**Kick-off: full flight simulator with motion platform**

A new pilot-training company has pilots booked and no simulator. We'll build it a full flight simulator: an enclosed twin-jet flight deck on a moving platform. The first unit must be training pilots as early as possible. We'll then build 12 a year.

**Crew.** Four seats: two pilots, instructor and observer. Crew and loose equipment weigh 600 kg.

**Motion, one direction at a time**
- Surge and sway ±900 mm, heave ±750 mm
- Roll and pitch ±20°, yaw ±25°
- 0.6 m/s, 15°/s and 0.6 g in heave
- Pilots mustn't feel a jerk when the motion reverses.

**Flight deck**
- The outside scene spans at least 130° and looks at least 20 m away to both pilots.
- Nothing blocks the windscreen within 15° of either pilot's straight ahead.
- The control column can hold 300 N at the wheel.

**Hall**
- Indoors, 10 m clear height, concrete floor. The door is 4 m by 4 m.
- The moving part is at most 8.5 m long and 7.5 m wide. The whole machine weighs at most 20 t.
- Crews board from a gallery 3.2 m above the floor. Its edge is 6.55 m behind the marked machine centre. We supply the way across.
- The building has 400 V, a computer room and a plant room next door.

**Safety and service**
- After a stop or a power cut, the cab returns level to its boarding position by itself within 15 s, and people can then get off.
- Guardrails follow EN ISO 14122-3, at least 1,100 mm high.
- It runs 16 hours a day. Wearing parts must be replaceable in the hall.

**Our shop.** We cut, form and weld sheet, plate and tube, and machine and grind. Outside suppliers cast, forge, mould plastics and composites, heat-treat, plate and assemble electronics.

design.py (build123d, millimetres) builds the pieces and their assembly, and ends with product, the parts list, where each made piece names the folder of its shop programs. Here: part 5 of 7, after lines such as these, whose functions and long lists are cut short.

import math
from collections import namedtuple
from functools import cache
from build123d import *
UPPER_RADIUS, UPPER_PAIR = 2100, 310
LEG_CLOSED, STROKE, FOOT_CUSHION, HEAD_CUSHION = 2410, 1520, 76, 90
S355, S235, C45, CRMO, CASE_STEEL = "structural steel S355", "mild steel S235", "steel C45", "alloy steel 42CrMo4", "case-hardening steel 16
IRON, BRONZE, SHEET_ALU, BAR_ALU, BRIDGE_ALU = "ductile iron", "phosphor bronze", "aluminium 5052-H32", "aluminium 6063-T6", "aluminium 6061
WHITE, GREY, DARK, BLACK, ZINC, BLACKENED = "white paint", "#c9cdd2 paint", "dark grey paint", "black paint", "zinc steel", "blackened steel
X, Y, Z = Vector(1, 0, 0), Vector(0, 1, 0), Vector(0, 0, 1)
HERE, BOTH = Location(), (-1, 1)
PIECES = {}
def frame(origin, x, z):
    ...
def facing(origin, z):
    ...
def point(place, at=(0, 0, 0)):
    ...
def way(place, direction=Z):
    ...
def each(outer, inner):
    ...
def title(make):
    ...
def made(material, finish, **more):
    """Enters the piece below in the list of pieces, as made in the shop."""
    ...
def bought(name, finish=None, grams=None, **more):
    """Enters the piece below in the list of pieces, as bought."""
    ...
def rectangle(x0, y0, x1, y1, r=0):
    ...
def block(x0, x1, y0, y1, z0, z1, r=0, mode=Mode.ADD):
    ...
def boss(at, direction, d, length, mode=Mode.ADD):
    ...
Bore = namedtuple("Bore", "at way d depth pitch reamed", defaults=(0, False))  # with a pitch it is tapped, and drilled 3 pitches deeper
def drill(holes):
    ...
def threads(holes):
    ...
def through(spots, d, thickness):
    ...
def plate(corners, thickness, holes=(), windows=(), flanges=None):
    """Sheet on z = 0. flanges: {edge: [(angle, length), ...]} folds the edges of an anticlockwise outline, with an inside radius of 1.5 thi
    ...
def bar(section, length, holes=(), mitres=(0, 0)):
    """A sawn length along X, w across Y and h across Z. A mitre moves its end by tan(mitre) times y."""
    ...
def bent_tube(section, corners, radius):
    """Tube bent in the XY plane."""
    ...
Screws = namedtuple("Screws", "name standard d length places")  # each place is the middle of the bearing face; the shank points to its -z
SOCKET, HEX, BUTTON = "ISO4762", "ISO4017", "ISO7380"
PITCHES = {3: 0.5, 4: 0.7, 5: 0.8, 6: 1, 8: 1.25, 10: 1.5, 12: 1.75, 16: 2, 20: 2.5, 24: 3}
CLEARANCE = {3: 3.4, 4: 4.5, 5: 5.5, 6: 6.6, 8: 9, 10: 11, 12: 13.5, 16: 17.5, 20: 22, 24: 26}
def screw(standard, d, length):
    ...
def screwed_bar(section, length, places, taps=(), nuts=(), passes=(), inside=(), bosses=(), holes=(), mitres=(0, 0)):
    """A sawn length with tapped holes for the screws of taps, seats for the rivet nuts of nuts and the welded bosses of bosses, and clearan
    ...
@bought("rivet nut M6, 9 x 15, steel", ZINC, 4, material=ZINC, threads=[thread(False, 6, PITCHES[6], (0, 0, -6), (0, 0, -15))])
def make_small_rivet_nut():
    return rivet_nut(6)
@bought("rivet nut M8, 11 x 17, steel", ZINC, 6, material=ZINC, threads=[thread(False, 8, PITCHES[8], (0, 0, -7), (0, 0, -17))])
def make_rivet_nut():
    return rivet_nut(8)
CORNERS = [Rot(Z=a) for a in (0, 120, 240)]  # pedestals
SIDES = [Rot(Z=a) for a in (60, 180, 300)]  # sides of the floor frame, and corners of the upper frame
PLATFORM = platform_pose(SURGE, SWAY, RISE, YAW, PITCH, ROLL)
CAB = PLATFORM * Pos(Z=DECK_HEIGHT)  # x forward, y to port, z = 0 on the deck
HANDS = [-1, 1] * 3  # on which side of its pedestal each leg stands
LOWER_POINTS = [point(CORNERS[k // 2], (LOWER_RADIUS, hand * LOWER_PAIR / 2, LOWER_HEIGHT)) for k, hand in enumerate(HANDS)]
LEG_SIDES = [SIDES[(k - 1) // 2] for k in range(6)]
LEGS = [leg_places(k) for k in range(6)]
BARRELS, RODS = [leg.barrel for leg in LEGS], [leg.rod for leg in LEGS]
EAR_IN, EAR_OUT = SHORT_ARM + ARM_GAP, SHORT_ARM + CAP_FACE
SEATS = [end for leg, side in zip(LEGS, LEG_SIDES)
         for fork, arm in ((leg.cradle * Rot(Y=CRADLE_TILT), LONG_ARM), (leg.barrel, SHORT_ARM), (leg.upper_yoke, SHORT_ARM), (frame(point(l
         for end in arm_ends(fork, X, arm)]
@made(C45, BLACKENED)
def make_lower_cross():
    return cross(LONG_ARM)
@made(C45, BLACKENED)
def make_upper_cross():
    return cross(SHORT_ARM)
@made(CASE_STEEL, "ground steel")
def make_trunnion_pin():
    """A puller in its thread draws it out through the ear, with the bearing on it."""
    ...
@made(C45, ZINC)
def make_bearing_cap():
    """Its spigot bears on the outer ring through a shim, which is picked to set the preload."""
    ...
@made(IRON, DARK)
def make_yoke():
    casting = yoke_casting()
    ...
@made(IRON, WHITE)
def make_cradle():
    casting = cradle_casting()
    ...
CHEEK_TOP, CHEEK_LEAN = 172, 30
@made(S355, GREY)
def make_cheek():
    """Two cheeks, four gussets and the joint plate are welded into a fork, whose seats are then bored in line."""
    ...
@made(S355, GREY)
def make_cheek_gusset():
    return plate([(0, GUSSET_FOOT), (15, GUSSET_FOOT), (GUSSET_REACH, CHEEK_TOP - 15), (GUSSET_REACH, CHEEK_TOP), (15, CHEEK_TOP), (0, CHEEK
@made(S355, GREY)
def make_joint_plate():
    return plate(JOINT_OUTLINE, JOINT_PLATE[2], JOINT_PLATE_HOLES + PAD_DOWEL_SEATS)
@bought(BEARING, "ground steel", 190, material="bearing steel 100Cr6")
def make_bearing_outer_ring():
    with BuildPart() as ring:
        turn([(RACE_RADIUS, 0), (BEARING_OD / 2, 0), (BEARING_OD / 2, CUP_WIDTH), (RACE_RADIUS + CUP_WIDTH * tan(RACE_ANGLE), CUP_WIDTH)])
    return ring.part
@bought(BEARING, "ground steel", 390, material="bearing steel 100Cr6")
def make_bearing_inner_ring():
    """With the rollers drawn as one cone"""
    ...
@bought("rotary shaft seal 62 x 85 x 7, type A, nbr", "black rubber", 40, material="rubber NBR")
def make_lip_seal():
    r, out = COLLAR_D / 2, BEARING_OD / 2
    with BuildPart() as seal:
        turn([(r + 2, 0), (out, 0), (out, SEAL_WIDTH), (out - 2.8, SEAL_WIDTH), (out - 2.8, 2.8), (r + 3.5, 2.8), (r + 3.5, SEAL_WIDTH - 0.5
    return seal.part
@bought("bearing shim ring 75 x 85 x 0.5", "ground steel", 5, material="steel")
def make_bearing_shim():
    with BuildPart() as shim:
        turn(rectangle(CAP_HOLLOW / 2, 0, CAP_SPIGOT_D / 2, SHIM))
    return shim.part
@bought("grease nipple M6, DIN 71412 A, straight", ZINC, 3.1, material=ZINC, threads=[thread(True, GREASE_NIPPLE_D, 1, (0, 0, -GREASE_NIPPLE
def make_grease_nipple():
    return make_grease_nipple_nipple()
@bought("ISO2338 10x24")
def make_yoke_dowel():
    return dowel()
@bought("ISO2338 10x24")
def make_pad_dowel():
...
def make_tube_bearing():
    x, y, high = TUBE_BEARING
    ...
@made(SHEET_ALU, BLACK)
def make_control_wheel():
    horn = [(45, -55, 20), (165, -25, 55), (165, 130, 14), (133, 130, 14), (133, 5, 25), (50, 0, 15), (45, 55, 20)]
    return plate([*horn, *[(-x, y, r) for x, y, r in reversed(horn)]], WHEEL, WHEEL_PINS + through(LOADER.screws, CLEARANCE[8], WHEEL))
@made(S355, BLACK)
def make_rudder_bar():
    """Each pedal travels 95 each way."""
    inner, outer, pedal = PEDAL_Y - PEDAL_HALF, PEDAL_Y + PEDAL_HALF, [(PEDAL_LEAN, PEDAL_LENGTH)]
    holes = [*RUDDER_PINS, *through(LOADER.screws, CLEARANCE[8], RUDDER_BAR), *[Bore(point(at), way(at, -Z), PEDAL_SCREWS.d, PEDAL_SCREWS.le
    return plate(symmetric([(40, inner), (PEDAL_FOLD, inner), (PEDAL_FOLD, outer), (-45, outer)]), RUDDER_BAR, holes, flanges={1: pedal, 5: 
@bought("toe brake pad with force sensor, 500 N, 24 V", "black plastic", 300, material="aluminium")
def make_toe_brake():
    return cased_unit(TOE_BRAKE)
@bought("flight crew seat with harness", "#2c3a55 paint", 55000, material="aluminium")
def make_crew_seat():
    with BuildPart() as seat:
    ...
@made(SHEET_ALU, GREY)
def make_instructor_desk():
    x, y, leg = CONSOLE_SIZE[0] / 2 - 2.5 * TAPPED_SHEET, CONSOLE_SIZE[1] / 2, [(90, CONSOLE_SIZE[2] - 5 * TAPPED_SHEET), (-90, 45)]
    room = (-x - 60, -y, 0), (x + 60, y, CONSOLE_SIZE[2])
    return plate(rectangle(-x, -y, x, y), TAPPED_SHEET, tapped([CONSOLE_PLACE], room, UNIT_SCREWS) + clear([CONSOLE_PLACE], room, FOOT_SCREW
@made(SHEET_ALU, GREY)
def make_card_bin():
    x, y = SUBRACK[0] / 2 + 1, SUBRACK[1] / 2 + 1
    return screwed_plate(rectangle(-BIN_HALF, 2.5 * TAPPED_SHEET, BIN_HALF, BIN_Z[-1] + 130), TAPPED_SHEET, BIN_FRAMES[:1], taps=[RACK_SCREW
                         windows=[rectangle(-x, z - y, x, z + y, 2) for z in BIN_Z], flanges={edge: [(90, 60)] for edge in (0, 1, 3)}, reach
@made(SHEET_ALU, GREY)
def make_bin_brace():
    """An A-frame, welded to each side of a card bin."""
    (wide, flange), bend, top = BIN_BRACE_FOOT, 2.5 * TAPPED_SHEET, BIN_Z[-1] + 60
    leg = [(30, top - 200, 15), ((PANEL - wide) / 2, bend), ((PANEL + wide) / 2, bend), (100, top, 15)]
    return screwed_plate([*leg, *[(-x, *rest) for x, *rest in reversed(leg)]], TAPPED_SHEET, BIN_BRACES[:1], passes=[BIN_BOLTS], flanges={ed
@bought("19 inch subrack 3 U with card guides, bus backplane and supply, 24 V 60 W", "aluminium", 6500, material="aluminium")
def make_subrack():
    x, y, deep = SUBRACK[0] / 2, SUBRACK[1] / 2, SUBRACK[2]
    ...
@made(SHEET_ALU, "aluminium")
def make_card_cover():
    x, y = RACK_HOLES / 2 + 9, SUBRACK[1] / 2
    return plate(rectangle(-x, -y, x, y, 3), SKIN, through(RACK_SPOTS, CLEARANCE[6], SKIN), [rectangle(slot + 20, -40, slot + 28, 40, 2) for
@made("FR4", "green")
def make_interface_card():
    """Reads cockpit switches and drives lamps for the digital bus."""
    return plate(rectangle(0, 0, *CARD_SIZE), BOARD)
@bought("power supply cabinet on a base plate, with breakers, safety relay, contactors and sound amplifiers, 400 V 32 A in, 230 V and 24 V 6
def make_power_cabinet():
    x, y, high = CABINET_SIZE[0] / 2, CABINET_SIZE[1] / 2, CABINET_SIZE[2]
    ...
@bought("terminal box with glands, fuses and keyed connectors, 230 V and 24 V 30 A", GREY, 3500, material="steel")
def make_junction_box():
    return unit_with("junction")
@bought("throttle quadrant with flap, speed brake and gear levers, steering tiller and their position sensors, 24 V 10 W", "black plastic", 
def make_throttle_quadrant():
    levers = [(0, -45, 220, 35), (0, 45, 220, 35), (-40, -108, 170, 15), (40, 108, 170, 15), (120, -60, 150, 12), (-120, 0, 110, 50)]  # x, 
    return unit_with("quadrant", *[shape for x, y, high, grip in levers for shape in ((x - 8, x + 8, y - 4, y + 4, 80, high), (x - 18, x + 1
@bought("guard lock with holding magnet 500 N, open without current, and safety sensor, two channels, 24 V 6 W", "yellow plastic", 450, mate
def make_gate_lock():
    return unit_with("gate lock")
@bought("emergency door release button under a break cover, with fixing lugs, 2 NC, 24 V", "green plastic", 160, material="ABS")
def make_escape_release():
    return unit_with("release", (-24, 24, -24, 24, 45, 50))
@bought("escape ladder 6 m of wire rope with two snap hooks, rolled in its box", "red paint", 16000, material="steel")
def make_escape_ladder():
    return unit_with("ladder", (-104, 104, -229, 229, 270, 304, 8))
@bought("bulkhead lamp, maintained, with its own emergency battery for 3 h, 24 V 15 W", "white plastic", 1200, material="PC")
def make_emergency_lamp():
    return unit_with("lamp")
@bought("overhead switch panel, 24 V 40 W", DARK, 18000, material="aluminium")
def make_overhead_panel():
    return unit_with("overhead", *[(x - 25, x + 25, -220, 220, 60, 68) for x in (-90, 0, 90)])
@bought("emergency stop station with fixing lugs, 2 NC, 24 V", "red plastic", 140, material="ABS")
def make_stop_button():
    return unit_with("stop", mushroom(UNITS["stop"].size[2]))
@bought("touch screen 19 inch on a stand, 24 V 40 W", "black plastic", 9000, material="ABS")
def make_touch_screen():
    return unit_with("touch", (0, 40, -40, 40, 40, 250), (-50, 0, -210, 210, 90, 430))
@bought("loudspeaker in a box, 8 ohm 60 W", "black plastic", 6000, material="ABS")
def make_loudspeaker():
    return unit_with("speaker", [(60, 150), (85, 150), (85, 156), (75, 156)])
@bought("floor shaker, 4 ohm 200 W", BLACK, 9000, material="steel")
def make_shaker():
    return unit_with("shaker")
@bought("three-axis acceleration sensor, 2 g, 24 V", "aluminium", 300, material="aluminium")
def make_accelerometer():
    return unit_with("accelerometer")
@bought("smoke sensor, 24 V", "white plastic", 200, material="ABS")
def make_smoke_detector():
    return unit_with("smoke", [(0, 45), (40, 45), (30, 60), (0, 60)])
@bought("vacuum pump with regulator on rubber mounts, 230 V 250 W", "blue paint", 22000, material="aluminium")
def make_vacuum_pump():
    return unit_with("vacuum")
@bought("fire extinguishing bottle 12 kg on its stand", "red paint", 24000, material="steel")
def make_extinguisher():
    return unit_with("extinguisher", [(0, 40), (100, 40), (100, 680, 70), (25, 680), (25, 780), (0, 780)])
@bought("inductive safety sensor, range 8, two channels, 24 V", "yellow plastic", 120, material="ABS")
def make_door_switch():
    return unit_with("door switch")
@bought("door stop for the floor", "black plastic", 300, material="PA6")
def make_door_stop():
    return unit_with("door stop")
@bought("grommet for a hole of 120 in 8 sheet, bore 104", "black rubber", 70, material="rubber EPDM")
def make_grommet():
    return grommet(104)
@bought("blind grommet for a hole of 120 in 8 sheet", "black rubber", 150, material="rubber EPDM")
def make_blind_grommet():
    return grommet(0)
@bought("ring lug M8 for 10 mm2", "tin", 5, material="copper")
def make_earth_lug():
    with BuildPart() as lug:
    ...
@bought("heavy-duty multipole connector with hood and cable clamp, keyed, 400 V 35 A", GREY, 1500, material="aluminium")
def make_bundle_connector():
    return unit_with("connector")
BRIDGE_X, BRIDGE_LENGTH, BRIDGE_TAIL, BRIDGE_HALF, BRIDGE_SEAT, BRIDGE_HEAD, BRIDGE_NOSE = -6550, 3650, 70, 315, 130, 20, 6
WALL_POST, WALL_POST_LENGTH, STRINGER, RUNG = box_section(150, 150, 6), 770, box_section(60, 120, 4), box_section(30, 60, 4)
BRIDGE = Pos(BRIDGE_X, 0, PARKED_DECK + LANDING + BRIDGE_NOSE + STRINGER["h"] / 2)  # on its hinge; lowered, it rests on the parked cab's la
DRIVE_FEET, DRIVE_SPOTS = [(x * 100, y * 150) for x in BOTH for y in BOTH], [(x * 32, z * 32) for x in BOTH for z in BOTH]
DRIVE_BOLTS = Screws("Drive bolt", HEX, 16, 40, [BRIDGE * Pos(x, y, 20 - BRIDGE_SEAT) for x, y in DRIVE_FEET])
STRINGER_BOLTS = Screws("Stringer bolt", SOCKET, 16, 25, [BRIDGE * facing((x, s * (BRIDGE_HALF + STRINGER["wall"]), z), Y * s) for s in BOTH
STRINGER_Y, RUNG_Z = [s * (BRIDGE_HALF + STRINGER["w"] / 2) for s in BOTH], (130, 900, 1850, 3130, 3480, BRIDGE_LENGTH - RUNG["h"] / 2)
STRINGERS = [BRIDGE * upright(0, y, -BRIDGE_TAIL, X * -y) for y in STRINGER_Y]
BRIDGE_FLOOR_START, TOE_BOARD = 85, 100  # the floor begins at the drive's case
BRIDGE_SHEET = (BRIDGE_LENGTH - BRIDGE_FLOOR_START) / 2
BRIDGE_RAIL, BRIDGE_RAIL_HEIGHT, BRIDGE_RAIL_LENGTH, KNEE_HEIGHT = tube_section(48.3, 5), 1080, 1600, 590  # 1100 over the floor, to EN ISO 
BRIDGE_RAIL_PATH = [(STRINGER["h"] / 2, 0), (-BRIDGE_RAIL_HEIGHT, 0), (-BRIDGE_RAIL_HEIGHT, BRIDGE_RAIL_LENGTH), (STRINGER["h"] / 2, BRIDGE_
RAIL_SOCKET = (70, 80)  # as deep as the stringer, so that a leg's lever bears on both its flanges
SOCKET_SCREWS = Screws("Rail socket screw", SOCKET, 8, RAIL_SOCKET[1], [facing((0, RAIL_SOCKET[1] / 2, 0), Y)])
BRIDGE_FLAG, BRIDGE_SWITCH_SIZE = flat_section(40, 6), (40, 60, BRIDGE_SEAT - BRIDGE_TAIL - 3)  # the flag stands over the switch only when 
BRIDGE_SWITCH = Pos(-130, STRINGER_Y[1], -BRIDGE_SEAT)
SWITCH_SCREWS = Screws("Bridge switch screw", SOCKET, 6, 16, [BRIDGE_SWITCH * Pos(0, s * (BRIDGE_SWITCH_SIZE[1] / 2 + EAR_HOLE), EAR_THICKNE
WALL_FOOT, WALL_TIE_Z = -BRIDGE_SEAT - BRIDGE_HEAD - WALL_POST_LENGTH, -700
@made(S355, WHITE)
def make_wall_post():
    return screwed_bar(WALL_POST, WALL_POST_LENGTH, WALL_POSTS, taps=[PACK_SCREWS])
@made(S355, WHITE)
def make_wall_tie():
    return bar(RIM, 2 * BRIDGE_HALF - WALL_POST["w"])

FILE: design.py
@made(S355, WHITE)
def make_wall_strut():
    return bar(POST, -WALL_TIE_Z - RIM["h"] / 2 - BRIDGE_SEAT - BRIDGE_HEAD)


@made(S355, WHITE)
def make_wall_head():
    holes = through(DRIVE_FEET, DRIVE_BOLTS.d, BRIDGE_HEAD) + through([tuple(point(at))[:2] for at in SWITCH_SCREWS.places], SWITCH_SCREWS.d, BRIDGE_HEAD)
    return plate(rectangle(-170, -BRIDGE_HALF - 95, 130, BRIDGE_HALF + 95, 15), BRIDGE_HEAD, holes)


@bought("inductive safety sensor in a block, range 10, two channels, 24 V", "yellow plastic", 180, material="ABS")
def make_bridge_switch():
    return cased_unit(BRIDGE_SWITCH_SIZE)


@made(BAR_ALU, GREY)
def make_bridge_flag():
    return bar(BRIDGE_FLAG, 95)


@made(BRIDGE_ALU, GREY)
def make_stringer():
    return screwed_bar(STRINGER, BRIDGE_LENGTH + BRIDGE_TAIL, STRINGERS[:1], inside=[STRINGER_BOLTS])


@made(BRIDGE_ALU, GREY)
def make_bridge_rung():
    return bar(RUNG, 2 * BRIDGE_HALF)


@made(BAR_ALU, GREY)
def make_bridge_rib():
    return bar(RUNG, 2 * BRIDGE_SHEET)


@made(SHEET_ALU, DARK)
def make_bridge_floor():
    """Both edges are folded up as toe boards."""
    half, toe = BRIDGE_HALF - FIT_UP / 2 - 2.5 * SKIN, [(90, TOE_BOARD)]
    return plate(rectangle(-half, 0, half, BRIDGE_SHEET), SKIN, flanges={1: toe, 3: toe})


@made(SHEET_ALU, GREY)
def make_bridge_nose():
    return plate(rectangle(-BRIDGE_HALF - STRINGER["w"], -200, BRIDGE_HALF + STRINGER["w"], 0, 10), BRIDGE_NOSE)


@made(SHEET_ALU, WHITE)
def make_bridge_panel():
    return plate(rectangle(10 - BRIDGE_HALF, RUNG_Z[2] + 40, BRIDGE_HALF - 10, RUNG_Z[3] - 40, 10), SKIN)


RAIL_SOCKET_HOLES = [Bore((0, 0, STRINGER["h"] / 2), -Z, BRIDGE_RAIL["d"] + 0.2, STRINGER["h"]),
                     Bore((0, RAIL_SOCKET[1] / 2, 0), -Y, CLEARANCE[SOCKET_SCREWS.d], 20), Bore((0, -RAIL_SOCKET[1] / 2, 0), Y, SOCKET_SCREWS.d, 20, PITCHES[SOCKET_SCREWS.d])]


@made(BRIDGE_ALU, GREY)
def make_rail_socket():
    with BuildPart() as socket:
        Box(*RAIL_SOCKET, STRINGER["h"])
        drill(RAIL_SOCKET_HOLES)
    return socket.part


BRIDGE_RAIL_BEND = 200
BRIDGE_RAIL_HOLES = [Bore((0, y - BRIDGE_RAIL["d"] / 2, 0), Y, CLEARANCE[SOCKET_SCREWS.d], BRIDGE_RAIL["d"]) for y in (0, BRIDGE_RAIL_LENGTH)]


def bridge_hoop():
    """Its feet are bolted in their sockets, and so keep their temper."""
    hoop = bent_tube(BRIDGE_RAIL, BRIDGE_RAIL_PATH, BRIDGE_RAIL_BEND)
    with BuildPart() as part:
        add(hoop)
        drill(BRIDGE_RAIL_HOLES)
    return part.part


@made(BRIDGE_ALU, GREY)
def make_bridge_rail():
    return bridge_hoop()


@made(BRIDGE_ALU, BLACK, folder="bridge_rail")
def make_inner_bridge_rail():
    return bridge_hoop()


@made(BAR_ALU, GREY)
def make_knee_rail():
    return bar(STRUT, BRIDGE_RAIL_LENGTH - BRIDGE_RAIL["d"])


@made(BAR_ALU, BLACK, folder="knee_rail")
def make_inner_knee_rail():
    return bar(STRUT, BRIDGE_RAIL_LENGTH - BRIDGE_RAIL["d"])


BRIDGE_DRIVE = "hydraulic rotary actuator with load-holding valve, foot mounted, 140 bar, 2800 N m"
SHAFT_THREADS = [Bore((x, s * BRIDGE_HALF, z), Y * -s, 16, 24, PITCHES[16]) for s in BOTH for x, z in DRIVE_SPOTS]


@bought(BRIDGE_DRIVE, DARK, 48000, material="steel")
def make_bridge_drive_case():
    with BuildPart() as case:
        boss((0, 36 - BRIDGE_HALF, 0), Y, 150, 2 * BRIDGE_HALF - 72)
        block(-50, 50, -180, 180, -BRIDGE_SEAT, 0)
        block(-125, 125, -180, 180, -BRIDGE_SEAT, 20 - BRIDGE_SEAT)
        drill([Bore((0, -BRIDGE_HALF, 0), Y, 80.1, 2 * BRIDGE_HALF), *[Bore((x, y, -BRIDGE_SEAT), Z, CLEARANCE[16], 20) for x, y in DRIVE_FEET]])
    return case.part


@bought(BRIDGE_DRIVE, "ground steel", 26000, material="steel", threads=threads(SHAFT_THREADS))
def make_bridge_drive_shaft():
    with BuildPart() as shaft:
        boss((0, -BRIDGE_HALF, 0), Y, 80, 2 * BRIDGE_HALF)
        for s in BOTH:
            boss((0, s * BRIDGE_HALF, 0), Y * -s, 130, 35.8)
        drill(SHAFT_THREADS)
    return shaft.part


# The drawbridge has oil and current of its own, on the port post
PACK_SIZE, BATTERY_SIZE, PACK_AXIS, PUMP_LEVER = (140, 360, 30), (140, 240, 200), 100, 850
POWER_PACK, BATTERY = [frame((0, BRIDGE_HALF + WALL_POST["w"] / 2, z), -X, Y) for z in (-380, -755)]  # x points to the wall, y up
PACK_SCREWS = Screws("Power pack screw", SOCKET, 6, 12, [at * Pos(0, s * (size[1] / 2 + EAR_HOLE), EAR_THICKNESS) for at, size in ((POWER_PACK, PACK_SIZE), (BATTERY, BATTERY_SIZE)) for s in BOTH])


@bought("hydraulic power pack 24 V 800 W, 140 bar 2.5 L/min, with tank, relief valve, solenoid valve with hand override, and hand pump", BLACK, 16000, material="steel")
def make_bridge_power_pack():
    base, half = cased_unit(PACK_SIZE), PACK_SIZE[0] / 2
    with BuildPart() as pack:
        add(base)
        block(-half, half, -35, 35, PACK_SIZE[2], 2 * PACK_AXIS, 4)
        for out, d in ((Y, 115), (-Y, 130)):  # motor, tank
            boss((0, 0, PACK_AXIS), out, d, PACK_SIZE[1] / 2)
        boss((0, 0, 2 * PACK_AXIS - 20), Y, 22, PUMP_LEVER)
    return pack.part


@bought("standby supply in a case, with lead battery 24 V 18 Ah, charger 230 V and fuse 60 A", BLACK, 15000, material="steel")
def make_standby_battery():
    return cased_unit(BATTERY_SIZE)


AIR_UNIT, AIR_OUTLET, AIR_SEAMS, AIR_SWITCH = Pos(-6300, -3370, 0), (0, 420, 815), (390, 680, 930), (400, -260, 290)


@bought("air conditioner with blower and isolator switch, 400 V 5 kW, outlet 250", "#a9bccb paint", 220000, material="steel")
def make_air_conditioner():
    with BuildPart() as unit:
        block(-400, 400, -1100, 0, 160, 1165, 15)
        for z in AIR_SEAMS:
            block(394, 400, -1100, 0, z - 4, z + 4, mode=Mode.SUBTRACT)
            block(-400, 400, -1100, -1094, z - 4, z + 4, mode=Mode.SUBTRACT)
        block(-350, 350, -1050, -150, 0, 160)
        block(400, 520, -220, 100, 0, 200, 10)
        boss(AIR_SWITCH, X, 110, 60)
        boss(AIR_OUTLET, -Y, 330, AIR_OUTLET[1])
        boss(AIR_OUTLET, -Y, 345, 30)  # the hose's clamp
    return unit.part


# ======================================================================== Copies and their names
Copy = namedtuple("Copy", "name body piece place middle sides")
COPIES = {}
LOWER_CROSS, ON_BARREL, ON_ROD, UPPER_CROSS = [[f"{link} {k + 1}" for k in range(6)] for link in ("lower cross", "barrel", "rod", "upper cross")]
CONTROLS = ["columns", "right wheel", "left wheel", "right rudder bar", "left rudder bar"]
CAB_SIDES = (("port", Y), ("starboard", -Y))
CONTROL_MOUNTS = ["cab", "columns", "columns", "cab", "cab"]
CROSSES = [body for pair in zip(LOWER_CROSS, UPPER_CROSS) for body in pair]
YOKE_BODIES = [body for pair in zip(ON_BARREL, ON_ROD) for body in pair]
FORKS = [body for pair in zip(ON_BARREL, ON_ROD) for body in ("base", *pair, "cab")]

def copies(what, places, bodies=("base",)):
    """Places a piece or a kind of screw. The bodies share the places equally, in turn."""
    if isinstance(what, Screws):
        name, piece, places = what.name, screw(what.standard, what.d, what.length), each(places, what.places)
        PIECES[name] = {"bought": f"{what.standard} M{what.d}x{what.length}"}
    else:
        name, piece = title(what), what()
    known = COPIES.setdefault(name, [])
    for k, place in enumerate(places):
        known.append(Copy(f"{name}-{len(known) + 1}", bodies[k * len(bodies) // len(places)], piece, place, *box_round(piece, place)))
    return [place * piece for place in places]


def on_barrels(what, places=(HERE,)):
    return copies(what, each(BARRELS, places), ON_BARREL)


def on_rods(what, places=(HERE,)):
    return copies(what, each(RODS, places), ON_ROD)


def on_sides(what, places=(HERE,)):
    return copies(what, each(SIDES, places))


def on_distributors(what, places=(HERE,)):
    return on_sides(what, each([DISTRIBUTOR], places))


def on_cab(what, places=(HERE,), bodies=("cab",)):
    return copies(what, each([CAB], places), bodies)


def on_bridge(what, places):
    return copies(what, each([BRIDGE], places), ["drawbridge"])


def both_sides(places, thickness=0):
    """Those to port, then those to starboard."""
    return [handed(place, thickness)[side] for side in (0, 1) for place in places]


def share(k, shares):
    """Gives a function that picks the k-th of so many equal shares of the copies of pieces."""
    return lambda *names: [copy for name in names for copy in COPIES[name][k * len(COPIES[name]) // shares:(k + 1) * len(COPIES[name]) // shares]]


every = share(0, 1)


def names(chosen):
    return [copy.name for copy in chosen]


def numbers(vector, digits=3):
    return [round(v, digits) for v in vector]


@cache
def piece_box(piece):
    box = piece.bounding_box()
    return box.center(), box.size / 2


def box_round(piece, place):
    """The middle of a placed piece's box, and its three directions with its half sizes."""
    middle, half = piece_box(piece)
    return tuple(point(place, middle)), [(tuple(way(place, axis)), size) for axis, size in zip((X, Y, Z), half)]


def touch(a, b, face=False):
    """Whether the boxes round two copies meet; with face, on more than an edge."""
    dot = lambda u, v: u[0] * v[0] + u[1] * v[1] + u[2] * v[2]
    shared = sorted(sum(size * abs(dot(side, axis)) for side, size in a.sides + b.sides) - abs(dot(a.middle, axis) - dot(b.middle, axis)) for axis, _ in a.sides + b.sides)
    return shared[0] > -0.6 and (shared[2] > 1 or not face)


# ======================================================================== Joins
WELDS = {
    "Floor pad": ["Side web", "Middle web"], "Pedestal top": ["Side web", "Middle web"],
    "Floor beam": ["Spoke", "Frame arm", "Beam foot"], "Hub plate": ["Spoke", "Cover rafter"], "Frame arm": ["Cover post", "Saddle"], "Cover bearer": ["Cover post", "Cover rafter"],
    "Reserve bed": ["Frame arm", "Saddle"], "Standpipe coupling": ["Pressure standpipe", "Return standpipe"],
    "Joint plate": ["Cheek", "Cheek gusset"], "Cheek": ["Cheek gusset"],
    "Triangle beam": ["Triangle beam", "Frame pad", "Girder", "Cross girder"], "Girder": ["Cross girder", "Joist", "Nose joist"], "Joist": ["Side rim", "Rib cap", "Tail rib"],
    "Corner rim": ["Side rim", "Nose rim", "Nose joist", "Corner rib", "Short rib"], "Nose bearer": ["Nose joist", "Nose rim", "Hanger"], "Nose rib": ["Nose rim", "Hanger"],
    "Side rib": ["Rib cap", "Lower rim"], "Connector beam": ["Tail rib"], "Air duct": ["Air spigot", "Cabin deck"],
    "Long drain line": ["Cabin deck", "Shoulder deck"], "Short drain line": ["Cockpit deck", "Display deck"],
    "Sill": ["Wall beam", "Cabin post", "Step post", "Hood post"], "Eaves rail": ["Roof beam", "Cabin post", "Step post", "Hood post"],
    "Wall beam": ["Cabin post", "Jamb", "Hood post"], "Roof beam": ["Cabin post", "Jamb", "Short roof bearer"], "Lintel": ["Jamb"],
    "Projector beam": ["Eaves rail", "Cabin post", "Step post", "Roof bearer", "Short roof bearer"],
    "Step floor": ["Step end", "Step face", "Step back"], "Step end": ["Step face", "Step back"], "Step rail post": ["Step face", "Step rail", "Step rail loop"], "Step rail": ["Rail lug"],
    "Deck post": ["Post foot", "Deck rail", "Deck rail loop"], "Roof post": ["Post foot", "Post bracket", "Roof rail"], "Rail boss": ["Side rim", "Eaves rail", "Roof beam"],
    "Lock post": ["Post foot", "Deck rail"], "Hinge post": ["Post foot", "Deck rail"], "Gate stile": ["Gate hoop", "Gate bar"], "Gate hoop": ["Gate bar", "Gate tab"],
    "Canopy filler": ["Canopy facet"], "Bowl rib": ["Bowl soffit", "Bowl rim", "Gore"], "Rafter": ["Bowl rim", "Canopy facet"], "Canopy top": ["Canopy top", "Canopy facet", "Screen rim"],
    "Wing wall": ["Plinth", "Bowl soffit", "Gore", "Bowl rim", "Walkway end", "Stay", "Wing rib"], "Port wing wall": ["Plinth", "Bowl soffit", "Gore", "Bowl rim", "Walkway end", "Stay", "Wing rib"], "Strut boss": ["Gore"], "Stay": ["Stay foot"],
    "Cockpit rib": ["Cockpit wall", "Window frame", "Cockpit crown", "Cockpit top"], "Cockpit floor": ["Floor bearer", "Panel bearer", "Centre pedestal", "Panel leg", "Panel brace"],
    "Panel leg": ["Instrument panel", "Panel brace", "Centre pedestal"], "Torque tube": ["Tube flange", "Tube journal", "Control column"], "Card bin": ["Bin brace"],
    "Wall post": ["Wall tie", "Wall head"], "Wall strut": ["Wall tie", "Wall head"], "Stringer": ["Bridge rung", "Bridge floor", "Bridge nose", "Bridge flag", "Rail socket"],
    "Bridge rib": ["Bridge rung", "Bridge floor", "Bridge panel"], "Bridge rail": ["Knee rail"], "Inner bridge rail": ["Inner knee rail"],
}
BONDS = {
    "Sill": ["Rear side skin", "Middle side skin", "Front side skin"], "Eaves rail": ["Rear side skin", "Middle side skin"],
    "Hood post": ["Front side skin", "Hood side", "Hood front", "Hood rear"], "Wall beam": ["Rear skin", "Hinge skin", "Bulkhead", "Hood front", "Hood rear", "Hood top"],
    "Roof beam": ["Rear skin", "Hinge skin", "Door head", "Bulkhead", "Arch head"], "Lintel": ["Door head"],
    **{post: ["Lining", "Wide lining", "Latch lining", "Rear skin", "Hinge skin"] for post in ("Cabin post", "Step post", "Jamb")},
    "Mirror film": ["Bowl rim", "Bowl soffit", "Wing wall", "Port wing wall"], "Lens boot": ["Hood rear"], "Middle screen": ["Starboard screen", "Port screen"],
}


def joins():
    surface = lambda copy: sum(copy.sides[k][1] * copy.sides[k - 1][1] for k in range(3))
    paired = lambda how, first, second: [[*names(sorted(pair, key=surface)), how] for pair in zip(first, second)]
    touching = lambda how, table: paired(how, *zip(*[(a, b) for name, others in table.items() for a in every(name) for b in every(*others) if (a.piece is not b.piece or a.name < b.name) and touch(a, b, face=True)]))
    housings = [housing for ring in every("Bearing outer ring") for housing in every("Cradle", "Yoke", "Cheek") if housing.body == ring.body and touch(housing, ring)]
    crosses = [cross for pin in every("Trunnion pin") for cross in every("Lower cross", "Upper cross") if cross.body == pin.body]
    twice = lambda name: [copy for copy in every(name) for _ in BOTH]
    # The seams that close the chamber behind the mirror: each third of rim and soffit meets three gores, and the rim as many facets of the canopy
    seams = [pair for name in ("Plinth", "Bowl rim", "Bowl soffit", "Gore") for pair in zip(every(name), every(name)[1:])]
    seams += [(ring, shell) for name, shells in (("Bowl rim", "Gore"), ("Bowl soffit", "Gore"), ("Bowl rim", "Canopy facet")) for k, ring in enumerate(every(name)) for shell in every(shells)[2 * k:2 * k + 3]]
    seams += [(one, every("Gore")[side - 1]) for side in (0, 1) for one in share(side, 2)("Wing rib")]
    return [*touching("weld", WELDS), *paired("weld", every("Plinth", "Strut", "Strut"), every("Bowl soffit", "Strut boss") + twice("Strut shoe")), *paired("weld", *zip(*seams)),
            *touching("glue", BONDS), *paired("glue", every("Window pane"), every("Window frame")),
            *paired("solder", 2 * every("Transfer pipe"), every("Manifold", "Port block")), *paired("crimp", 2 * every("Drain tube"), every("Drain elbow", "Drain union")),
            *paired("press", 2 * every("Trunnion pin"), crosses + every("Bearing inner ring")), *paired("press", every("Bearing outer ring", "Lip seal"), 2 * housings),
            *paired("press", every("Wiper", "Rod seal", "Yoke dowel", "Stud ring"), every("Retainer", "Rod bearing", "Base block") + twice("Piston rod")),
            *touching("press", {"Pad dowel": ["Joint plate"], "Post cap": ["Deck post", "Roof post", "Step rail post"], "Gate cap": ["Lock post", "Hinge post", "Gate stile"],
                                "Rail plug": ["Lock post", "Hinge post", "Roof post", "Step rail post"]}),
            *paired("press", every("Strut plug", "Saddle liner"), every("Strut") + every("Accumulator")[:6] + twice("Accumulator")[12:]),
            *paired("clamp", every("Cuff tie"), every("Lens boot") * len(CUFFS)),
            *touching("clamp", {"Catch bottle": ["Long drain line", "Short drain line"], "Air hose cuff": ["Air spigot"]}),
            *touching("crimp", {"Hose nut": ["Pressure standpipe", "Return standpipe"]}),
            *touching("crimp", {"Rivet nut": ["Side rim", "Nose rim", "Eaves rail", "Roof beam", "Projector beam", "Hood post"], "Small rivet nut": ["Door"]})]


# ======================================================================== Order of assembly
def way_in(place, direction, travel):
    """A list of moves for direction makes it a path, from its place outward."""
    if isinstance(direction, list):
        return {"path": [numbers(way(place, move) * move.length) for move in direction]}
    return {"from": numbers(way(place, direction), 6), "travel": travel}


def put(chosen, direction=Z, travel=150, place=None):
    """Steps that bring copies in along a direction of place, or else of their own. Those that come the same way and don't touch share a step."""
    steps = []
    for copy in chosen:
        source = way_in(place or copy.place, direction, travel)
        if not steps or steps[-1][0] != source or any(touch(copy, other) for other in steps[-1][1]):
            steps.append((source, []))
        steps[-1][1].append(copy)
    return [{"put": names(together), **source} for source, together in steps]


def put_singly(chosen, *how):
    return [step for copy in chosen for step in put([copy], *how)]


def put_unit(chosen, direction=Z, travel=150):
    return [{"put": names(chosen), **way_in(chosen[0].place, direction, travel)}]


def put_screwed(chosen, screws="Unit screw", travel=60, aside=0):
    """Each copy, and at once its screws. Under an overhang they come in from the side, from so far."""
    steps = []
    for copy in chosen:
        steps += put([copy], Z, travel)
        for one in every(screws):
            if touch(one, copy, face=True):
                steps += put([one], [Z * 20, Y * math.copysign(aside, point(copy.place.inverse() * one.place).Y)] if aside else Z, 20)
    return steps


def put_group(name, steps, place, direction, travel=0, **more):
    return [{"group": name, "steps": steps}, {"put": [f"@{name}"], **way_in(place, direction, travel), **more}]


def trunnion_steps(leg, fork):
    steps = []
    for end in (0, 1):
        of = share(8 * leg + 2 * fork + end, len(SEATS))
        steps += [*put(of("Trunnion pin", "Lip seal"), Z, 90), *put_unit(of("Bearing outer ring", "Bearing inner ring"), -Z, 40), *put(of("Bearing shim", "Bearing cap", "Cap screw", "Grease nipple"), Z, 250 if fork == 1 else 60)]
    return steps


def leg_steps(k):
    of, leg = share(k, 6), LEGS[k]
    down = lambda chosen, travel: put(chosen, Z, travel, leg.barrel)
    rings, stud_rings, yokes, bolts = of("Barrel ring"), of("Stud ring"), of("Yoke"), of("Yoke bolt")
    rod = [*put(of("Piston")), {"put": names(of("Guide band")), "in_place": "wound"}, *put(of("Position magnet"), -Z, 30), *down([*of("Cushion sleeve"), stud_rings[0], *of("Piston rod"), stud_rings[1], *of("Rod plug")], 60)]
    bearing = [*put(of("Rod bearing")), *put(of("Orifice"), Z, 20)]
    piping = [*put(of("Manifold")), *down(of("Transfer pipe", "Port block"), 40), *put(of("Port ring"), -X, 20, leg.barrel)]
    steps = [*put(of("Base block")), *down(of("Position transducer"), 150), *put(of("Transducer screw", "Transducer socket"), Z, 60), *down([rings[0], *of("Barrel", "Tie rod", "Strap")], 2000),
             *put_group(f"rod {k + 1}", rod, leg.barrel, Z, 2000), *down([rings[1], *of("Head block"), rings[2]], 2000),
             *put_group(f"rod bearing {k + 1}", bearing, leg.barrel, Z, 2000), *down(of("Rod seal", "Retainer", "Wiper"), 2000),
             *put(of("Tie nut", "Strap screw", "Pressure transducer", "Drain elbow"), Z, 40), *put(of("Drain tube"), -X, 2000), *put(of("Drain union"), -Z, 60),
             *put_group(f"piping {k + 1}", piping, leg.barrel, X, 100), *put(of("Manifold screw", "Hose elbow", "Elbow screw", "Abort valve", "Servo valve", "Valve screw") + [every("Reserve stud")[k]], Z, 120),
             *put(of("Leg box", "Leg box screw", "Valve board", "Board screw", "Leg box lid", "Lid screw"), Z, 80), *put(of("Yoke dowel"), -Z, 30),
             *put(yokes, -Z, 40), *put(bolts, Z, 80), *put(of("Upper cross"), Z, 200, leg.barrel), *trunnion_steps(k, 2)]
    swing = {"at": numbers(LOWER_POINTS[k]), "axis": numbers(way(leg.lower_cross, Y), 6), "angle": -10}
    return [*put_group(f"leg {k + 1}", steps, leg.lower_cross, Z, 250, turn=swing), *trunnion_steps(k, 1)]


def motion_steps():
    hubs, bottles, adapters, liners = every("Hub plate"), every("Accumulator"), every("Accumulator adapter"), every("Saddle liner")
    steps = [*put(every("Beam foot", "Floor beam", "Spoke", "Frame arm", "Reserve bed") + hubs[:1] + every("Saddle", "Supply block"), place=HERE), *put(every("Supply block bolt"), Z, 60),
             *put(every("Distributor", "Distributor screw"), Z, 250), *put(every("Gallery plug", "Hose stud", "Drain stud") + adapters[:6], Z, 40),
             *put(every("Hose flange", "Main flange", "Safety block", "Flange screw", "Main flange screw", "Safety block screw"), Z, 150)]
    for k, coupling in enumerate(every("Standpipe coupling")):
        pipes = [pipe for pipe in every("Pressure standpipe", "Return standpipe") if touch(pipe, coupling)]
        steps += put_group(f"standpipe {k + 1}", put([coupling, *pipes], place=HERE), HERE, Z, 150)
    for k, corner in enumerate(CORNERS):
        steps += put_group(f"pedestal {k + 1}", put(share(k, 3)("Floor pad", "Middle web", "Side web", "Pedestal top")), corner, X, 1200)
    steps += put(every("Beam bolt", "Anchor"), Z, 60)
    for k, (bottle, adapter, valves) in enumerate(zip(bottles[6:], adapters[6:], every("Reserve block"))):
        steps += put_group(f"reserve {k + 1}", put([bottle, *liners[6 + 2 * k:8 + 2 * k][::-1]], Z, 800, bottle.place) + put([adapter, valves], -Z, 40), HERE, Z, 500)
    steps += [*put(share(1, 2)("Saddle cap", "Saddle screw"), place=HERE), *put(every("Reserve stud")[6:], Z, 40)]
    steps += [*put(every("Standpipe screw", "Hose nut", "Cover post", "Cover bearer") + hubs[1:] + every("Cover rafter"), place=HERE), *put(every("Terminal box", "Terminal box screw"))]
    for k, bottle in enumerate(bottles[:6]):
        steps += put_group(f"accumulator {k + 1}", put([bottle, liners[k]], Z, 300, bottle.place), HERE, [way(bottle.place) * (G2_STUD + 4), Z * 500])
    steps += put(share(0, 2)("Saddle cap", "Saddle screw"), place=HERE)
    for k, leg in enumerate(LEGS):
        of = share(k, 6)
        steps += [*put_group(f"lower gimbal {k + 1}", [*put(of("Cradle", "Lower cross"), Z, 250), *trunnion_steps(k, 0)], HERE, Z, 100), *put(of("Cradle screw"), Z, 70)]
    steps += [step for k in range(6) for step in leg_steps(k)]
    for k in range(3):
        of = share(k, 3)
        fork = [*put(of("Joint plate")), *put(of("Cheek"), -Z, 40), *put(of("Cheek gusset"), X, 100), *put(of("Pad dowel"), Z, 30)]
        steps += [*put_group(f"upper joint {k + 1}", fork, CAB, Z, 300), *trunnion_steps(2 * k + 1, 3), *trunnion_steps((2 * k + 2) % 6, 3)]
    return [*steps, *put(every("Pipework cover"), -Z, 100), *put(every("Cover screw"), Z, 30)]


def lowered(*pieces, travel=150):
    return put(every(*pieces), Z, travel, CAB)


def deck_steps():
    upper_frame = [*lowered("Triangle beam", "Girder", "Cross girder", "Joist", "Nose joist", "Side rim", "Corner rim", "Nose rim", "Nose bearer", travel=450), *put(every("Rail boss")[:len(RIM_BOSSES)]),
                   *put(every("Frame pad", "Hanger", "Rib cap", "Side rib", "Corner rib", "Short rib", "Nose rib", "Tail rib"), -Z, 150, CAB), *put(every("Lower rim"), Y), *put(every("Connector beam"), -Z, 200)]
    return [*put_group("upper frame", upper_frame, CAB, Z, 500), *put_singly(every("Joint bolt"), Z, 70), *put(every("Rivet nut")[:len(RIM_NUTS)], Z, 30),
            *lowered("Balcony deck", "Cabin deck", "Cockpit deck", "Display deck", "Shoulder deck", "Nose deck", "Deck screw"), *put(every("Air duct", "Air spigot"), -X, 100),
            *put_screwed(every("Grille", "Door stop", "Bundle connector", "Shaker", "Accelerometer", "Extinguisher")),
            *lowered("Power cabinet", "Cabinet bolt", "Landing", "Landing screw", "Earth lug", "Earth screw"), *put(share(0, 2)("Grommet") + every("Cable gland")[:-1], Z, 30, CAB)]


def flight_deck_steps():
    cases, outputs = every("Column loader case", "Loader case"), every("Column loader output", "Loader output")
    screws, controls, seats, stops = [every(name) for name in ("Loader screw", "Control screw", "Crew seat", "Stop button")]
    loader = lambda k, direction=Z: put_unit([cases[k], outputs[k]], direction)
    columns = [*put(every("Torque tube")), *lowered("Control column"), *put(every("Tube journal")), *put(every("Tube flange"), -Z), *loader(0, -Z), *put(controls[:2], Z, 30),
               *put(every("Loader bracket") + screws[:2]), *put(every("Tube bearing"), Y)]
    floor = [*put(every("Cockpit floor")), *loader(3), *loader(4), *put(screws[2:]), *put(every("Floor bearer", "Panel bearer"), -Z), *put(every("Rudder bar") + controls[6:] + every("Toe brake", "Pedal screw"), Z, 40), *lowered("Centre pedestal", "Panel leg", "Panel brace"),
             *put_screwed(every("Throttle quadrant", "Junction box") + stops[:1]), *put(every("Instrument panel")), *put_screwed(every("Display"), travel=DISPLAY + 10)]
    shell = [*put(every("Cockpit top")), *put_screwed(every("Overhead panel")), *put(every("Cockpit rib"), -Y), *put(every("Cockpit crown", "Window frame", "Cockpit wall", "Window pane"))]
    bins = [step for k in (0, 1) for step in put_group(f"card bin {k + 1}", put(share(k, 2)("Card bin", "Bin brace"), -Z), CAB, Z, 150)]
    into_bin = [X * -200, Z * 1800]
    return [*put_group("columns", columns, CAB, Z, 200), *put(every("Bracket screw", "Tube bearing screw")), *put_group("cockpit floor", floor, CAB, Z, 900), *put(every("Floor screw"), Z, 200),
            *[step for k, s in enumerate(BOTH) for step in put(every("Bearer bolt")[k::2], [Z * 200, Y * s * 150, Z * 1200])],
            *loader(1), *loader(2), *put_singly(every("Column screw"), Z, 80), *put(every("Control wheel") + controls[2:6], Z, 40), *put_screwed(seats, "Seat screw", aside=108),
            *put_group("cockpit shell", shell, CAB, Z, 1600), *lowered("Instructor desk"), *bins, *put_singly(every("Foot screw", "Bin bolt"), Z, 30), *put_screwed(stops[1:2]), *put_screwed(every("Touch screen"), aside=100),
            *put(every("Subrack"), Z, 250), *put(every("Interface card"), into_bin, place=CAB),
            *[step for k, cover in enumerate(every("Card cover")) for step in put([cover], into_bin, place=CAB) + put_singly(share(k, len(SUBRACKS))("Rack screw"), Z, 20)]]


def hinge_leaves():
    return list(zip(every("Hinge frame leaf"), every("Hinge door leaf")))


def cabin_steps():
    beams = every("Wall beam")
    outward = lambda direction, *pieces: put(every(*pieces), direction, 100, CAB)
    rear, sides = every("Latch lining") + every("Lining")[:len(REAR_LININGS)], every("Lining")[len(REAR_LININGS):] + every("Wide lining")
    linings = [*put_singly(rear[:-1], [Z * 14, X * 60, Z * 300]), *put(rear[-1:], [Z * 14, X * -60, Z * 300]), *put_singly(sides[::2], [Z * 300, X * 3000]), *put_singly(sides[1::2], [Z * -300, X * 3000])]
    cabin = [*put(every("Sill") + beams[:2] + every("Cabin post", "Step post", "Jamb", "Hood post", "Lintel", "Eaves rail", "Roof beam", "Projector beam", "Roof bearer", "Short roof bearer") + beams[:1:-1], Z, 200, CAB),
             *put(every("Rail boss")[len(RIM_BOSSES):] + every("Rivet nut")[len(RIM_NUTS):], Z, 80),
             *linings, *lowered("Hood top", "Inner roof", "Outer roof"),
             *outward(-X, "Rear skin", "Hinge skin", "Door head", "Hood rear"), *lowered("Roof screw"), *put_screwed(every("Smoke detector", "Emergency lamp", "Door switch")), *outward(X, "Bulkhead", "Arch head", "Hood front"), *put_screwed(every("Loudspeaker")),
             *outward([X * -100, Z * -2000], "Hatch", "Hatch screw")]
    steps = [*put_group("cabin", cabin, CAB, Z, 2100), *put_singly(every("Sill bolt"), Z, 90)]
    for side, (hand, out) in enumerate(CAB_SIDES):
        of = share(side, 2)
        step = [*put(of("Step floor")[:1] + of("Step back", "Step end", "Step face") + of("Step floor")[1:] + of("Step rail post"), Z, 450, CAB),
                *put(of("Step rail"), X, 600, CAB), *put(of("Step rail loop"), -X, 60, CAB), *put(of("Rail lug"), -out, 60, CAB)]
        steps += [*put(of("Rear side skin", "Middle side skin", "Front side skin", "Hood side"), out, 100, CAB), *put_group(f"{hand} step", step, CAB, out, 200), *put(of("Lug screw"), Z, 40),
                  *put(share(1 - side, 2)("Step bolt"), [out * -600, Z * -900, out * (600 - CABIN_HALF) + Y * DOOR_Y, X * -2000], place=CAB)]
    door = [*put(every("Door")), *put(every("Small rivet nut"), Z, 30), *put_unit(every("Latch body", "Latch lever")), *put(every("Latch cam"), -Z, 60), *put(every("Door screw", "Latch screw")[-3:], Z, 30)]
    ajar = {"at": numbers(point(CAB, (CABIN_REAR, DOOR_Y - DOOR_HALF + 16, 0))), "axis": numbers(way(CAB), 6), "angle": 45}
    steps += [*put_screwed(every("Vacuum pump")), *put(share(1, 2)("Grommet") + every("Blind grommet"), Z, 30), *put_group("boot", put(every("Lens boot")) + put(every("Cuff tie"), Z, 20), CAB, [Z * 10, X * -300]), *put_group("door", door, CAB, -X, 200, turn=ajar),
              *[step for leaves in hinge_leaves()[:len(HINGES)] for step in put_unit(leaves)], *put(every("Jamb screw", "Door screw")[:-2], Z, 60)]
    for k, unit in enumerate(every("Projector", "Projector electronics")):
        of = share(k, len(PROJECTORS) + 1)
        projector = [*put([unit]), *put(every("Projector wedge", "Tall wedge")[2 * k:2 * k + 2], -Z, 100, CAB), *put(of("Projector bolt"), [Z * -30, X * -700], place=unit.place)]
        steps += [*put_group(f"roof unit {k + 1}", projector, unit.place, -X, 200), *put(of("Wedge bolt"), [Z * 35, X * -700])]
    return steps


def display_steps():
    round_screen = lambda out: [out * 20, (out - way(CAB)) * 200, way(CAB) * -1000, way(CAB, X) * -2500]
    under_screen = lambda at: [way(at) * 20, way(at, X) * -1300 + way(at, Y) * math.copysign(400, way(at, Y).dot(way(CAB, X))), way(at) * 1000, way(CAB, X) * -3000]
    bowl = [*lowered("Plinth", "Bowl soffit", "Bowl rib", "Bowl rim", "Rafter"), *put(every("Gore")), *put(every("Wing wall", "Port wing wall", "Walkway end"), -X, 150, CAB), *put(every("Wing rib"), -X),
            *lowered("Canopy facet", "Canopy filler", "Canopy top"), *put(every("Screen rim"), -Z), *put(every("Strut boss"), X), *put(every("Strut"), -X), *put(every("Strut shoe"), -Z),
            *put_singly(every("Stay foot", "Stay"), -X, 100, CAB), *put_group("screen", put(every(*SCREENS), Y, 100), CAB, [X * 30, Z * -300]), *put(every("Suction fitting") + every("Cable gland")[-1:], Z, 20),
            *[step for one in every("Screen screw") for step in put([one], round_screen(way(one.place)), place=HERE)], *put(every("Mirror film"), -X, 300),
            *[step for one in every("Rim clamp bar", "Soffit clamp bar") for step in put([one], under_screen(one.place), place=HERE)],
            *[step for one, (_, out) in zip(every("Wing clamp bar"), CAB_SIDES) for step in put([one], [out * -1300, X * -2000], place=CAB)], *put(every("Mirror screw"), Z, 25)]
    return [*put_group("display bowl", bowl, CAB, [Z * 8, X * 2000]), *put(every("Shoe screw"), [Z * 22, X * 1200]), *put_singly(every("Stay screw"), Z, 28)]


def railing_steps():
    side_posts, rear_posts, roof_posts, steps = every("Deck post")[:len(SIDE_FEET)], every("Deck post")[len(SIDE_FEET):], every("Roof post"), []
    feet = lambda posts: put([foot for foot in every("Post foot", "Post bracket") if any(touch(foot, post) for post in posts)], -Z)
    roof = put(roof_posts[4:])
    for side, (hand, out) in enumerate(CAB_SIDES):
        of = share(side, 2)
        along, behind = side_posts[3 * side:3 * side + 3], [*rear_posts[2 * side:2 * side + 2], every("Lock post", "Hinge post")[side]]
        deck = [*put(along[:1]), *put(of("Deck rail"), -X, 3100, CAB), *put(along[1:], X, 1600, CAB), *put(behind, -out, 1350, CAB), *put(of("Deck rail loop"), X, 60, CAB), *feet(along + behind)]
        roof += [*put(of("Roof rail"), out, 60, CAB), *put(roof_posts[2 * side:2 * side + 2], X, 1100, CAB)]
        steps += put_group(f"{hand} railing", deck, CAB, Z, 200)
    gate = put(every("Gate stile", "Gate bar", "Gate hoop"), Y, 800, CAB) + put(every("Gate tab"), X, 60, CAB)
    return [*steps, *put_group("roof railing", roof + feet(roof_posts), CAB, Z, 1100), *put_singly(every("Rail bolt"), Z, 50), *put(every("Rail plug", "Strut plug"), Z, 15),
            *put_screwed(every("Gate lock", "Escape release", "Escape ladder") + every("Stop button")[2:]), *put_group("gate", gate, CAB, X, 200), *[step for leaves in hinge_leaves()[len(HINGES):] for step in put_unit(leaves)],
            *put(every("Gate screw"), Z, 40), *lowered("Post cap", "Gate cap", travel=30)]


def skirt_steps():
    return [*put(every("Side panel", "Last side panel", "Starboard corner panel", "Port corner panel", "Middle nose panel", "Port nose panel", "Starboard nose panel"), -Z),
            *put(every("Middle tail panel", "Outer tail panel"), -X, 150, CAB), *put(every("Skirt screw", "Landing switch"), Z, 30), *put(every("Long drain line", "Short drain line", "Catch bottle", "Air hose cuff"), -Z, 150, CAB)]


def bridge_steps():
    stringers = every("Stringer")
    bridge = [*put(stringers[:1]), *put(every("Bridge rung") + stringers[1:], Y, 150, HERE), *put(every("Bridge rib", "Bridge floor", "Bridge flag", "Rail socket", "Bridge rail", "Inner bridge rail"), -X, 150, HERE),
              *put(every("Rail socket screw"), Z, 100), *put(every("Knee rail", "Inner knee rail"), Y, 100, HERE), *put(every("Bridge nose", "Bridge panel"), X, 100, HERE)]
    return [*put(every("Wall post", "Wall tie", "Wall strut"), X, 200, HERE), *put(every("Wall head")), *put_unit(every("Bridge drive case", "Bridge drive shaft")), *put(every("Drive bolt", "Bridge switch", "Bridge switch screw"), Z, 60),
            *put_screwed(every("Bridge power pack", "Standby battery"), "Power pack screw"),
            *put_group("drawbridge", bridge, HERE, Z, 300), *put(every("Stringer bolt"), Z, 100), *put(every("Air conditioner"))]


# ======================================================================== Hoses and cables
HOSE, LEAD, POWER_LEAD = "#4f6a86 plastic", "grey plastic", "black rubber"
WALL_CONNECTORS = [facing((BRIDGE_X, y, z), -Z) for y, z in ((-990, 2810), (1180, 2750))]


def cable(d, finish, *stations):
    """stations: (body, place, point) or (body, place, point, direction); without a direction it heads from the station before to the one after."""
    points = [point(place, at) for _, place, at, *_ in stations]
    ways = [way(place, heading[0]) if heading else (points[min(k + 1, len(points) - 1)] - points[max(k - 1, 0)]).normalized() for k, (_, place, _, *heading) in enumerate(stations)]
    return {"d": d, "finish": finish, "through": [[station[0], numbers(at, 1), numbers(heading)] for station, at, heading in zip(stations, points, ways)]}


def laid(d, finish, body, place, *corners):
    """A cable in straight runs from corner to corner, with bends of six diameters where there is room."""
    corners = [Vector(corner) for corner in corners]
    stations = [(corners[0], corners[1] - corners[0])]
    for before, corner, after in zip(corners, corners[1:], corners[2:]):
        come, go = corner - before, after - corner
        bend = min(6 * d, come.length * (0.99 if before is corners[0] else 0.49), go.length * (0.99 if after is corners[-1] else 0.49))
        stations += [(corner - come.normalized() * bend, come), (corner + go.normalized() * bend, go)]
    return cable(d, finish, *[(body, place, *station) for station in stations + [(corners[-1], corners[-1] - corners[-2])]])


def leg_cables(k):
    leg, side, s, body = LEGS[k], LEG_SIDES[k], -HANDS[k], ON_BARREL[k]
    distributor, on_leg = side * DISTRIBUTOR, lambda *station: (body, leg.barrel, *station)
    free = lambda out, along, z: ("base", side, (out, s * along, z))
    pipe_top = lambda ports, length: ("base", distributor * ports[s > 0], (0, 0, PIPE_STOP + length + HOSE_END), Z)
    elbow = lambda place: (body, leg.barrel * place, (ELBOW_FLANGE.tail, 0, ELBOW_HEIGHT), -X)
    board = BOARD_Z + BOX_WALL + BOARD
    lead = lambda gland, *corners: laid(5, LEAD, body, leg.barrel, *[point(LEG_BOX, (GLAND_X[gland], y, z)) for y, z in ((-PLUG_Y, board), (-PLUG_Y, GLAND_Z), (-170, GLAND_Z))], *corners)
    solenoid, gauge, socket = VALVE_FACE + ABORT_VALVE / 2 + 2, point(GAUGE_PORTS[0]).Z, point(SENSOR_SOCKET).Z
    return [
        cable(45, HOSE, pipe_top(PRESSURE_PORTS, PRESSURE_PIPE), free(1240, 480, 1330), on_leg((PIPE_X + 180, 118, 850)), elbow(LEG_ELBOWS[1])),
        cable(50, HOSE, pipe_top(RETURN_PORTS, RETURN_PIPE), free(1580, 220, 810), free(1960, 360, 440), free(1660, 650, 230), free(1260, 580, 670), on_leg((PIPE_X + 510, -170, 970)), elbow(LEG_ELBOWS[0])),
        cable(SMALL_HOSE, POWER_LEAD, ("base", distributor * LEAK_PORTS[s > 0], (0, 0, SMALL_HOSE_END), Z), free(1480, 380, 260), free(1450, 1000, 300), on_leg((480, DRAIN_Y + 100, 410)), on_leg((60, DRAIN_Y + 90, 480)), on_leg((0, DRAIN_Y, DRAIN_FOOT - 40), Z)),
        cable(SMALL_HOSE, POWER_LEAD, ("base", CORNERS[k // 2] * RESERVE * RESERVE_OUTLETS[s < 0], (0, 0, SMALL_HOSE_END), Z), on_leg((420, 20, 780), -X), (body, leg.barrel * ABORT_PLACE * ABORT_INLET, (0, 0, SMALL_HOSE_END), -Z)),
        cable(7, POWER_LEAD, ("base", side * BASE_BOX, (0, s * 60, BASE_BOX_SIZE[2]), Z), free(1620, 520 - s * 330, 420), free(1760, 1250, 330), on_leg((-170, -110, 800)), on_leg((-130, -108, 1020), Z),
              *[(body, leg.barrel * LEG_BOX, *station) for station in (((-65, 190, GLAND_Z), X), ((0, 120, GLAND_Z), -Y), ((0, PLUG_Y + GLAND_Z - board, GLAND_Z), -Y), ((0, PLUG_Y, board), -Z))]),
        lead(4, (solenoid, -60, 600), (solenoid, 0, 520), (solenoid, 0, VALVE_Z + 118)),
        lead(3, (18, -165, 560), (VALVE_FACE + ABORT_VALVE + 88, -165, 440), (VALVE_FACE + ABORT_VALVE + 88, -165, VALVE_Z), (VALVE_FACE + ABORT_VALVE + 88, -48, VALVE_Z)),
        lead(2, (0, -108, 450), (0, -155, 360), (0, -155, gauge), (0, -124, gauge)),
        lead(1, (-18, -108, 400), (-45, -118, 320), (-45, -118, socket), (0, -118, socket), (0, -88, socket)),
        lead(0, (-85, -108, 730), (-85, -108, 1150), (0, -85, 1350), (0, -85, 1750), (0, -155, 1900), (0, -155, HEAD_PORT), (0, -124, HEAD_PORT)),
        cable(10, POWER_LEAD, (ON_ROD[k], leg.rod, (-EAR_OUT, 0, LEG_CLOSED - 120), -X), ("cab", PLATFORM * side, (UPPER_RADIUS + 330, s * 330, -420)), ("cab", PLATFORM * side, (UPPER_RADIUS + 150, s * 230, CHEEK_TOP), Z))]


def base_cables():
    feeds = []
    for k, side in enumerate(SIDES):
        distributor, solenoid = side * DISTRIBUTOR, point(DISTRIBUTOR * SAFETY_BLOCK, (-SAFETY_SIZE[0] / 2 - 60, 0, SAFETY_SIZE[2] / 2))
        for d, tail, ports, feed in ((38, HOSE_END, PRESSURE_OUTLETS, PRESSURE_FEED), (FLANGE.hose, FLANGE.tail, RETURN_INLETS, RETURN_FEED)):
            feeds.append(cable(d, HOSE, ("base", SUPPLY_BLOCK * ports[k], (0, 0, tail), Z), ("base", distributor * feed, (0, 0, tail), -Z)))
        gland = point(BASE_BOX, (-BASE_BOX_SIZE[0] / 2, 0, 30))
        feeds.append(laid(6, LEAD, "base", side, solenoid, solenoid - Y * 150, (solenoid.X, gland.Y, gland.Z), gland))
        reserve, lane = side.inverse() * CORNERS[k] * RESERVE, 950
        for inlet, feed in zip(RESERVE_INLETS, RESERVE_FEEDS):
            end = point(DISTRIBUTOR * feed, Z * SMALL_HOSE_END)
            feeds.append(laid(SMALL_HOSE, POWER_LEAD, "base", side, *[point(reserve * inlet, Z * out) for out in (SMALL_HOSE_END, 150)], (lane, -ARM_Y, end.Z), (lane, end.Y, end.Z), end))
        feeds.append(laid(6, LEAD, "base", side, *[point(reserve, RESERVE_SWITCH + Y * out) for out in (0, 100)], (1400, -1270, gland.Z), (BEAM_IN, -1200, gland.Z), (BEAM_IN, gland.Y - 60, gland.Z), gland - Y * 60))
    floor = lambda *points: [("base", HERE, at) for at in points]
    plugs, high = UNITS["connector"].places, UNITS["connector"].size[2]
    bundle = lambda k, d, *points: cable(d, POWER_LEAD, ("base", WALL_CONNECTORS[k], (0, 0, high), Z), *floor(*points), ("cab", CAB * plugs[k], (0, 0, high), -Z))
    on_pack = lambda *at: point(POWER_PACK, (PACK_SIZE[0] / 2, *at))
    on_battery = lambda *at: point(BATTERY, (BATTERY_SIZE[0] / 2, *at))
    behind = lambda at, x=-240: Vector(x, at.Y, at.Z)
    link = lambda d, start, end, x: laid(d, POWER_LEAD, "base", BRIDGE, start, behind(start, x), behind(end, x), end)
    return [*feeds, *[link(15, Vector(-75, s * 200), on_pack(0, PACK_AXIS + s * 25), -240) for s in BOTH], link(14, on_battery(80, 170), on_pack(0, 170), -170),
            *[laid(9, POWER_LEAD, "base", BRIDGE, start, behind(start, -400)) for start in (on_battery(-80, 60), on_pack(-20, 50))],
            laid(6, LEAD, "base", BRIDGE * BRIDGE_SWITCH, (-BRIDGE_SWITCH_SIZE[0] / 2, 0, 25), (-150, 0, 25), (-150, 0, -270), (-270, 0, -270)),
            laid(16, POWER_LEAD, "base", AIR_UNIT, (-350, -600, 80), (-450, -600, 80), (-550, -600, 10), (-700, -600, 10)),
            cable(14, POWER_LEAD, *[("base", AIR_UNIT, *station) for station in ((Vector(AIR_SWITCH) + (30, 0, 55), Z), ((440, -480, 330), -Z), ((460, -260, 240), Y), ((470, -120, 200), -Z))]),
            cable(DUCT["d"], "#d9c04a plastic", ("cab", CAB, DUCT_ELBOW - Z * DUCT_STUB, -Z), *floor((-2200, 120, 1700), (-2800, 1140, 1000), (-3600, 2040, 460), (-4200, 1860, 140), (-4830, 1010, 130), (-5750, -120, 130), (-6340, -1250, 250), (-6300, -2290, 650)),
                  ("base", AIR_UNIT, AIR_OUTLET, -Y)),
            bundle(0, 90, (-6220, -900, 1790), (-5410, -830, 1030), (-4520, -750, 730), (-3300, -850, 1230), (-2500, -820, 1900)),
            bundle(1, 60, (-6220, 1060, 1760), (-5680, 900, 1250), (-4420, 410, 880), (-3500, -20, 1060), (-2600, -320, 1790))]


def cab_lead(d, *corners):
    return laid(d, POWER_LEAD if d > 8 else LEAD, "cab", CAB, *corners)
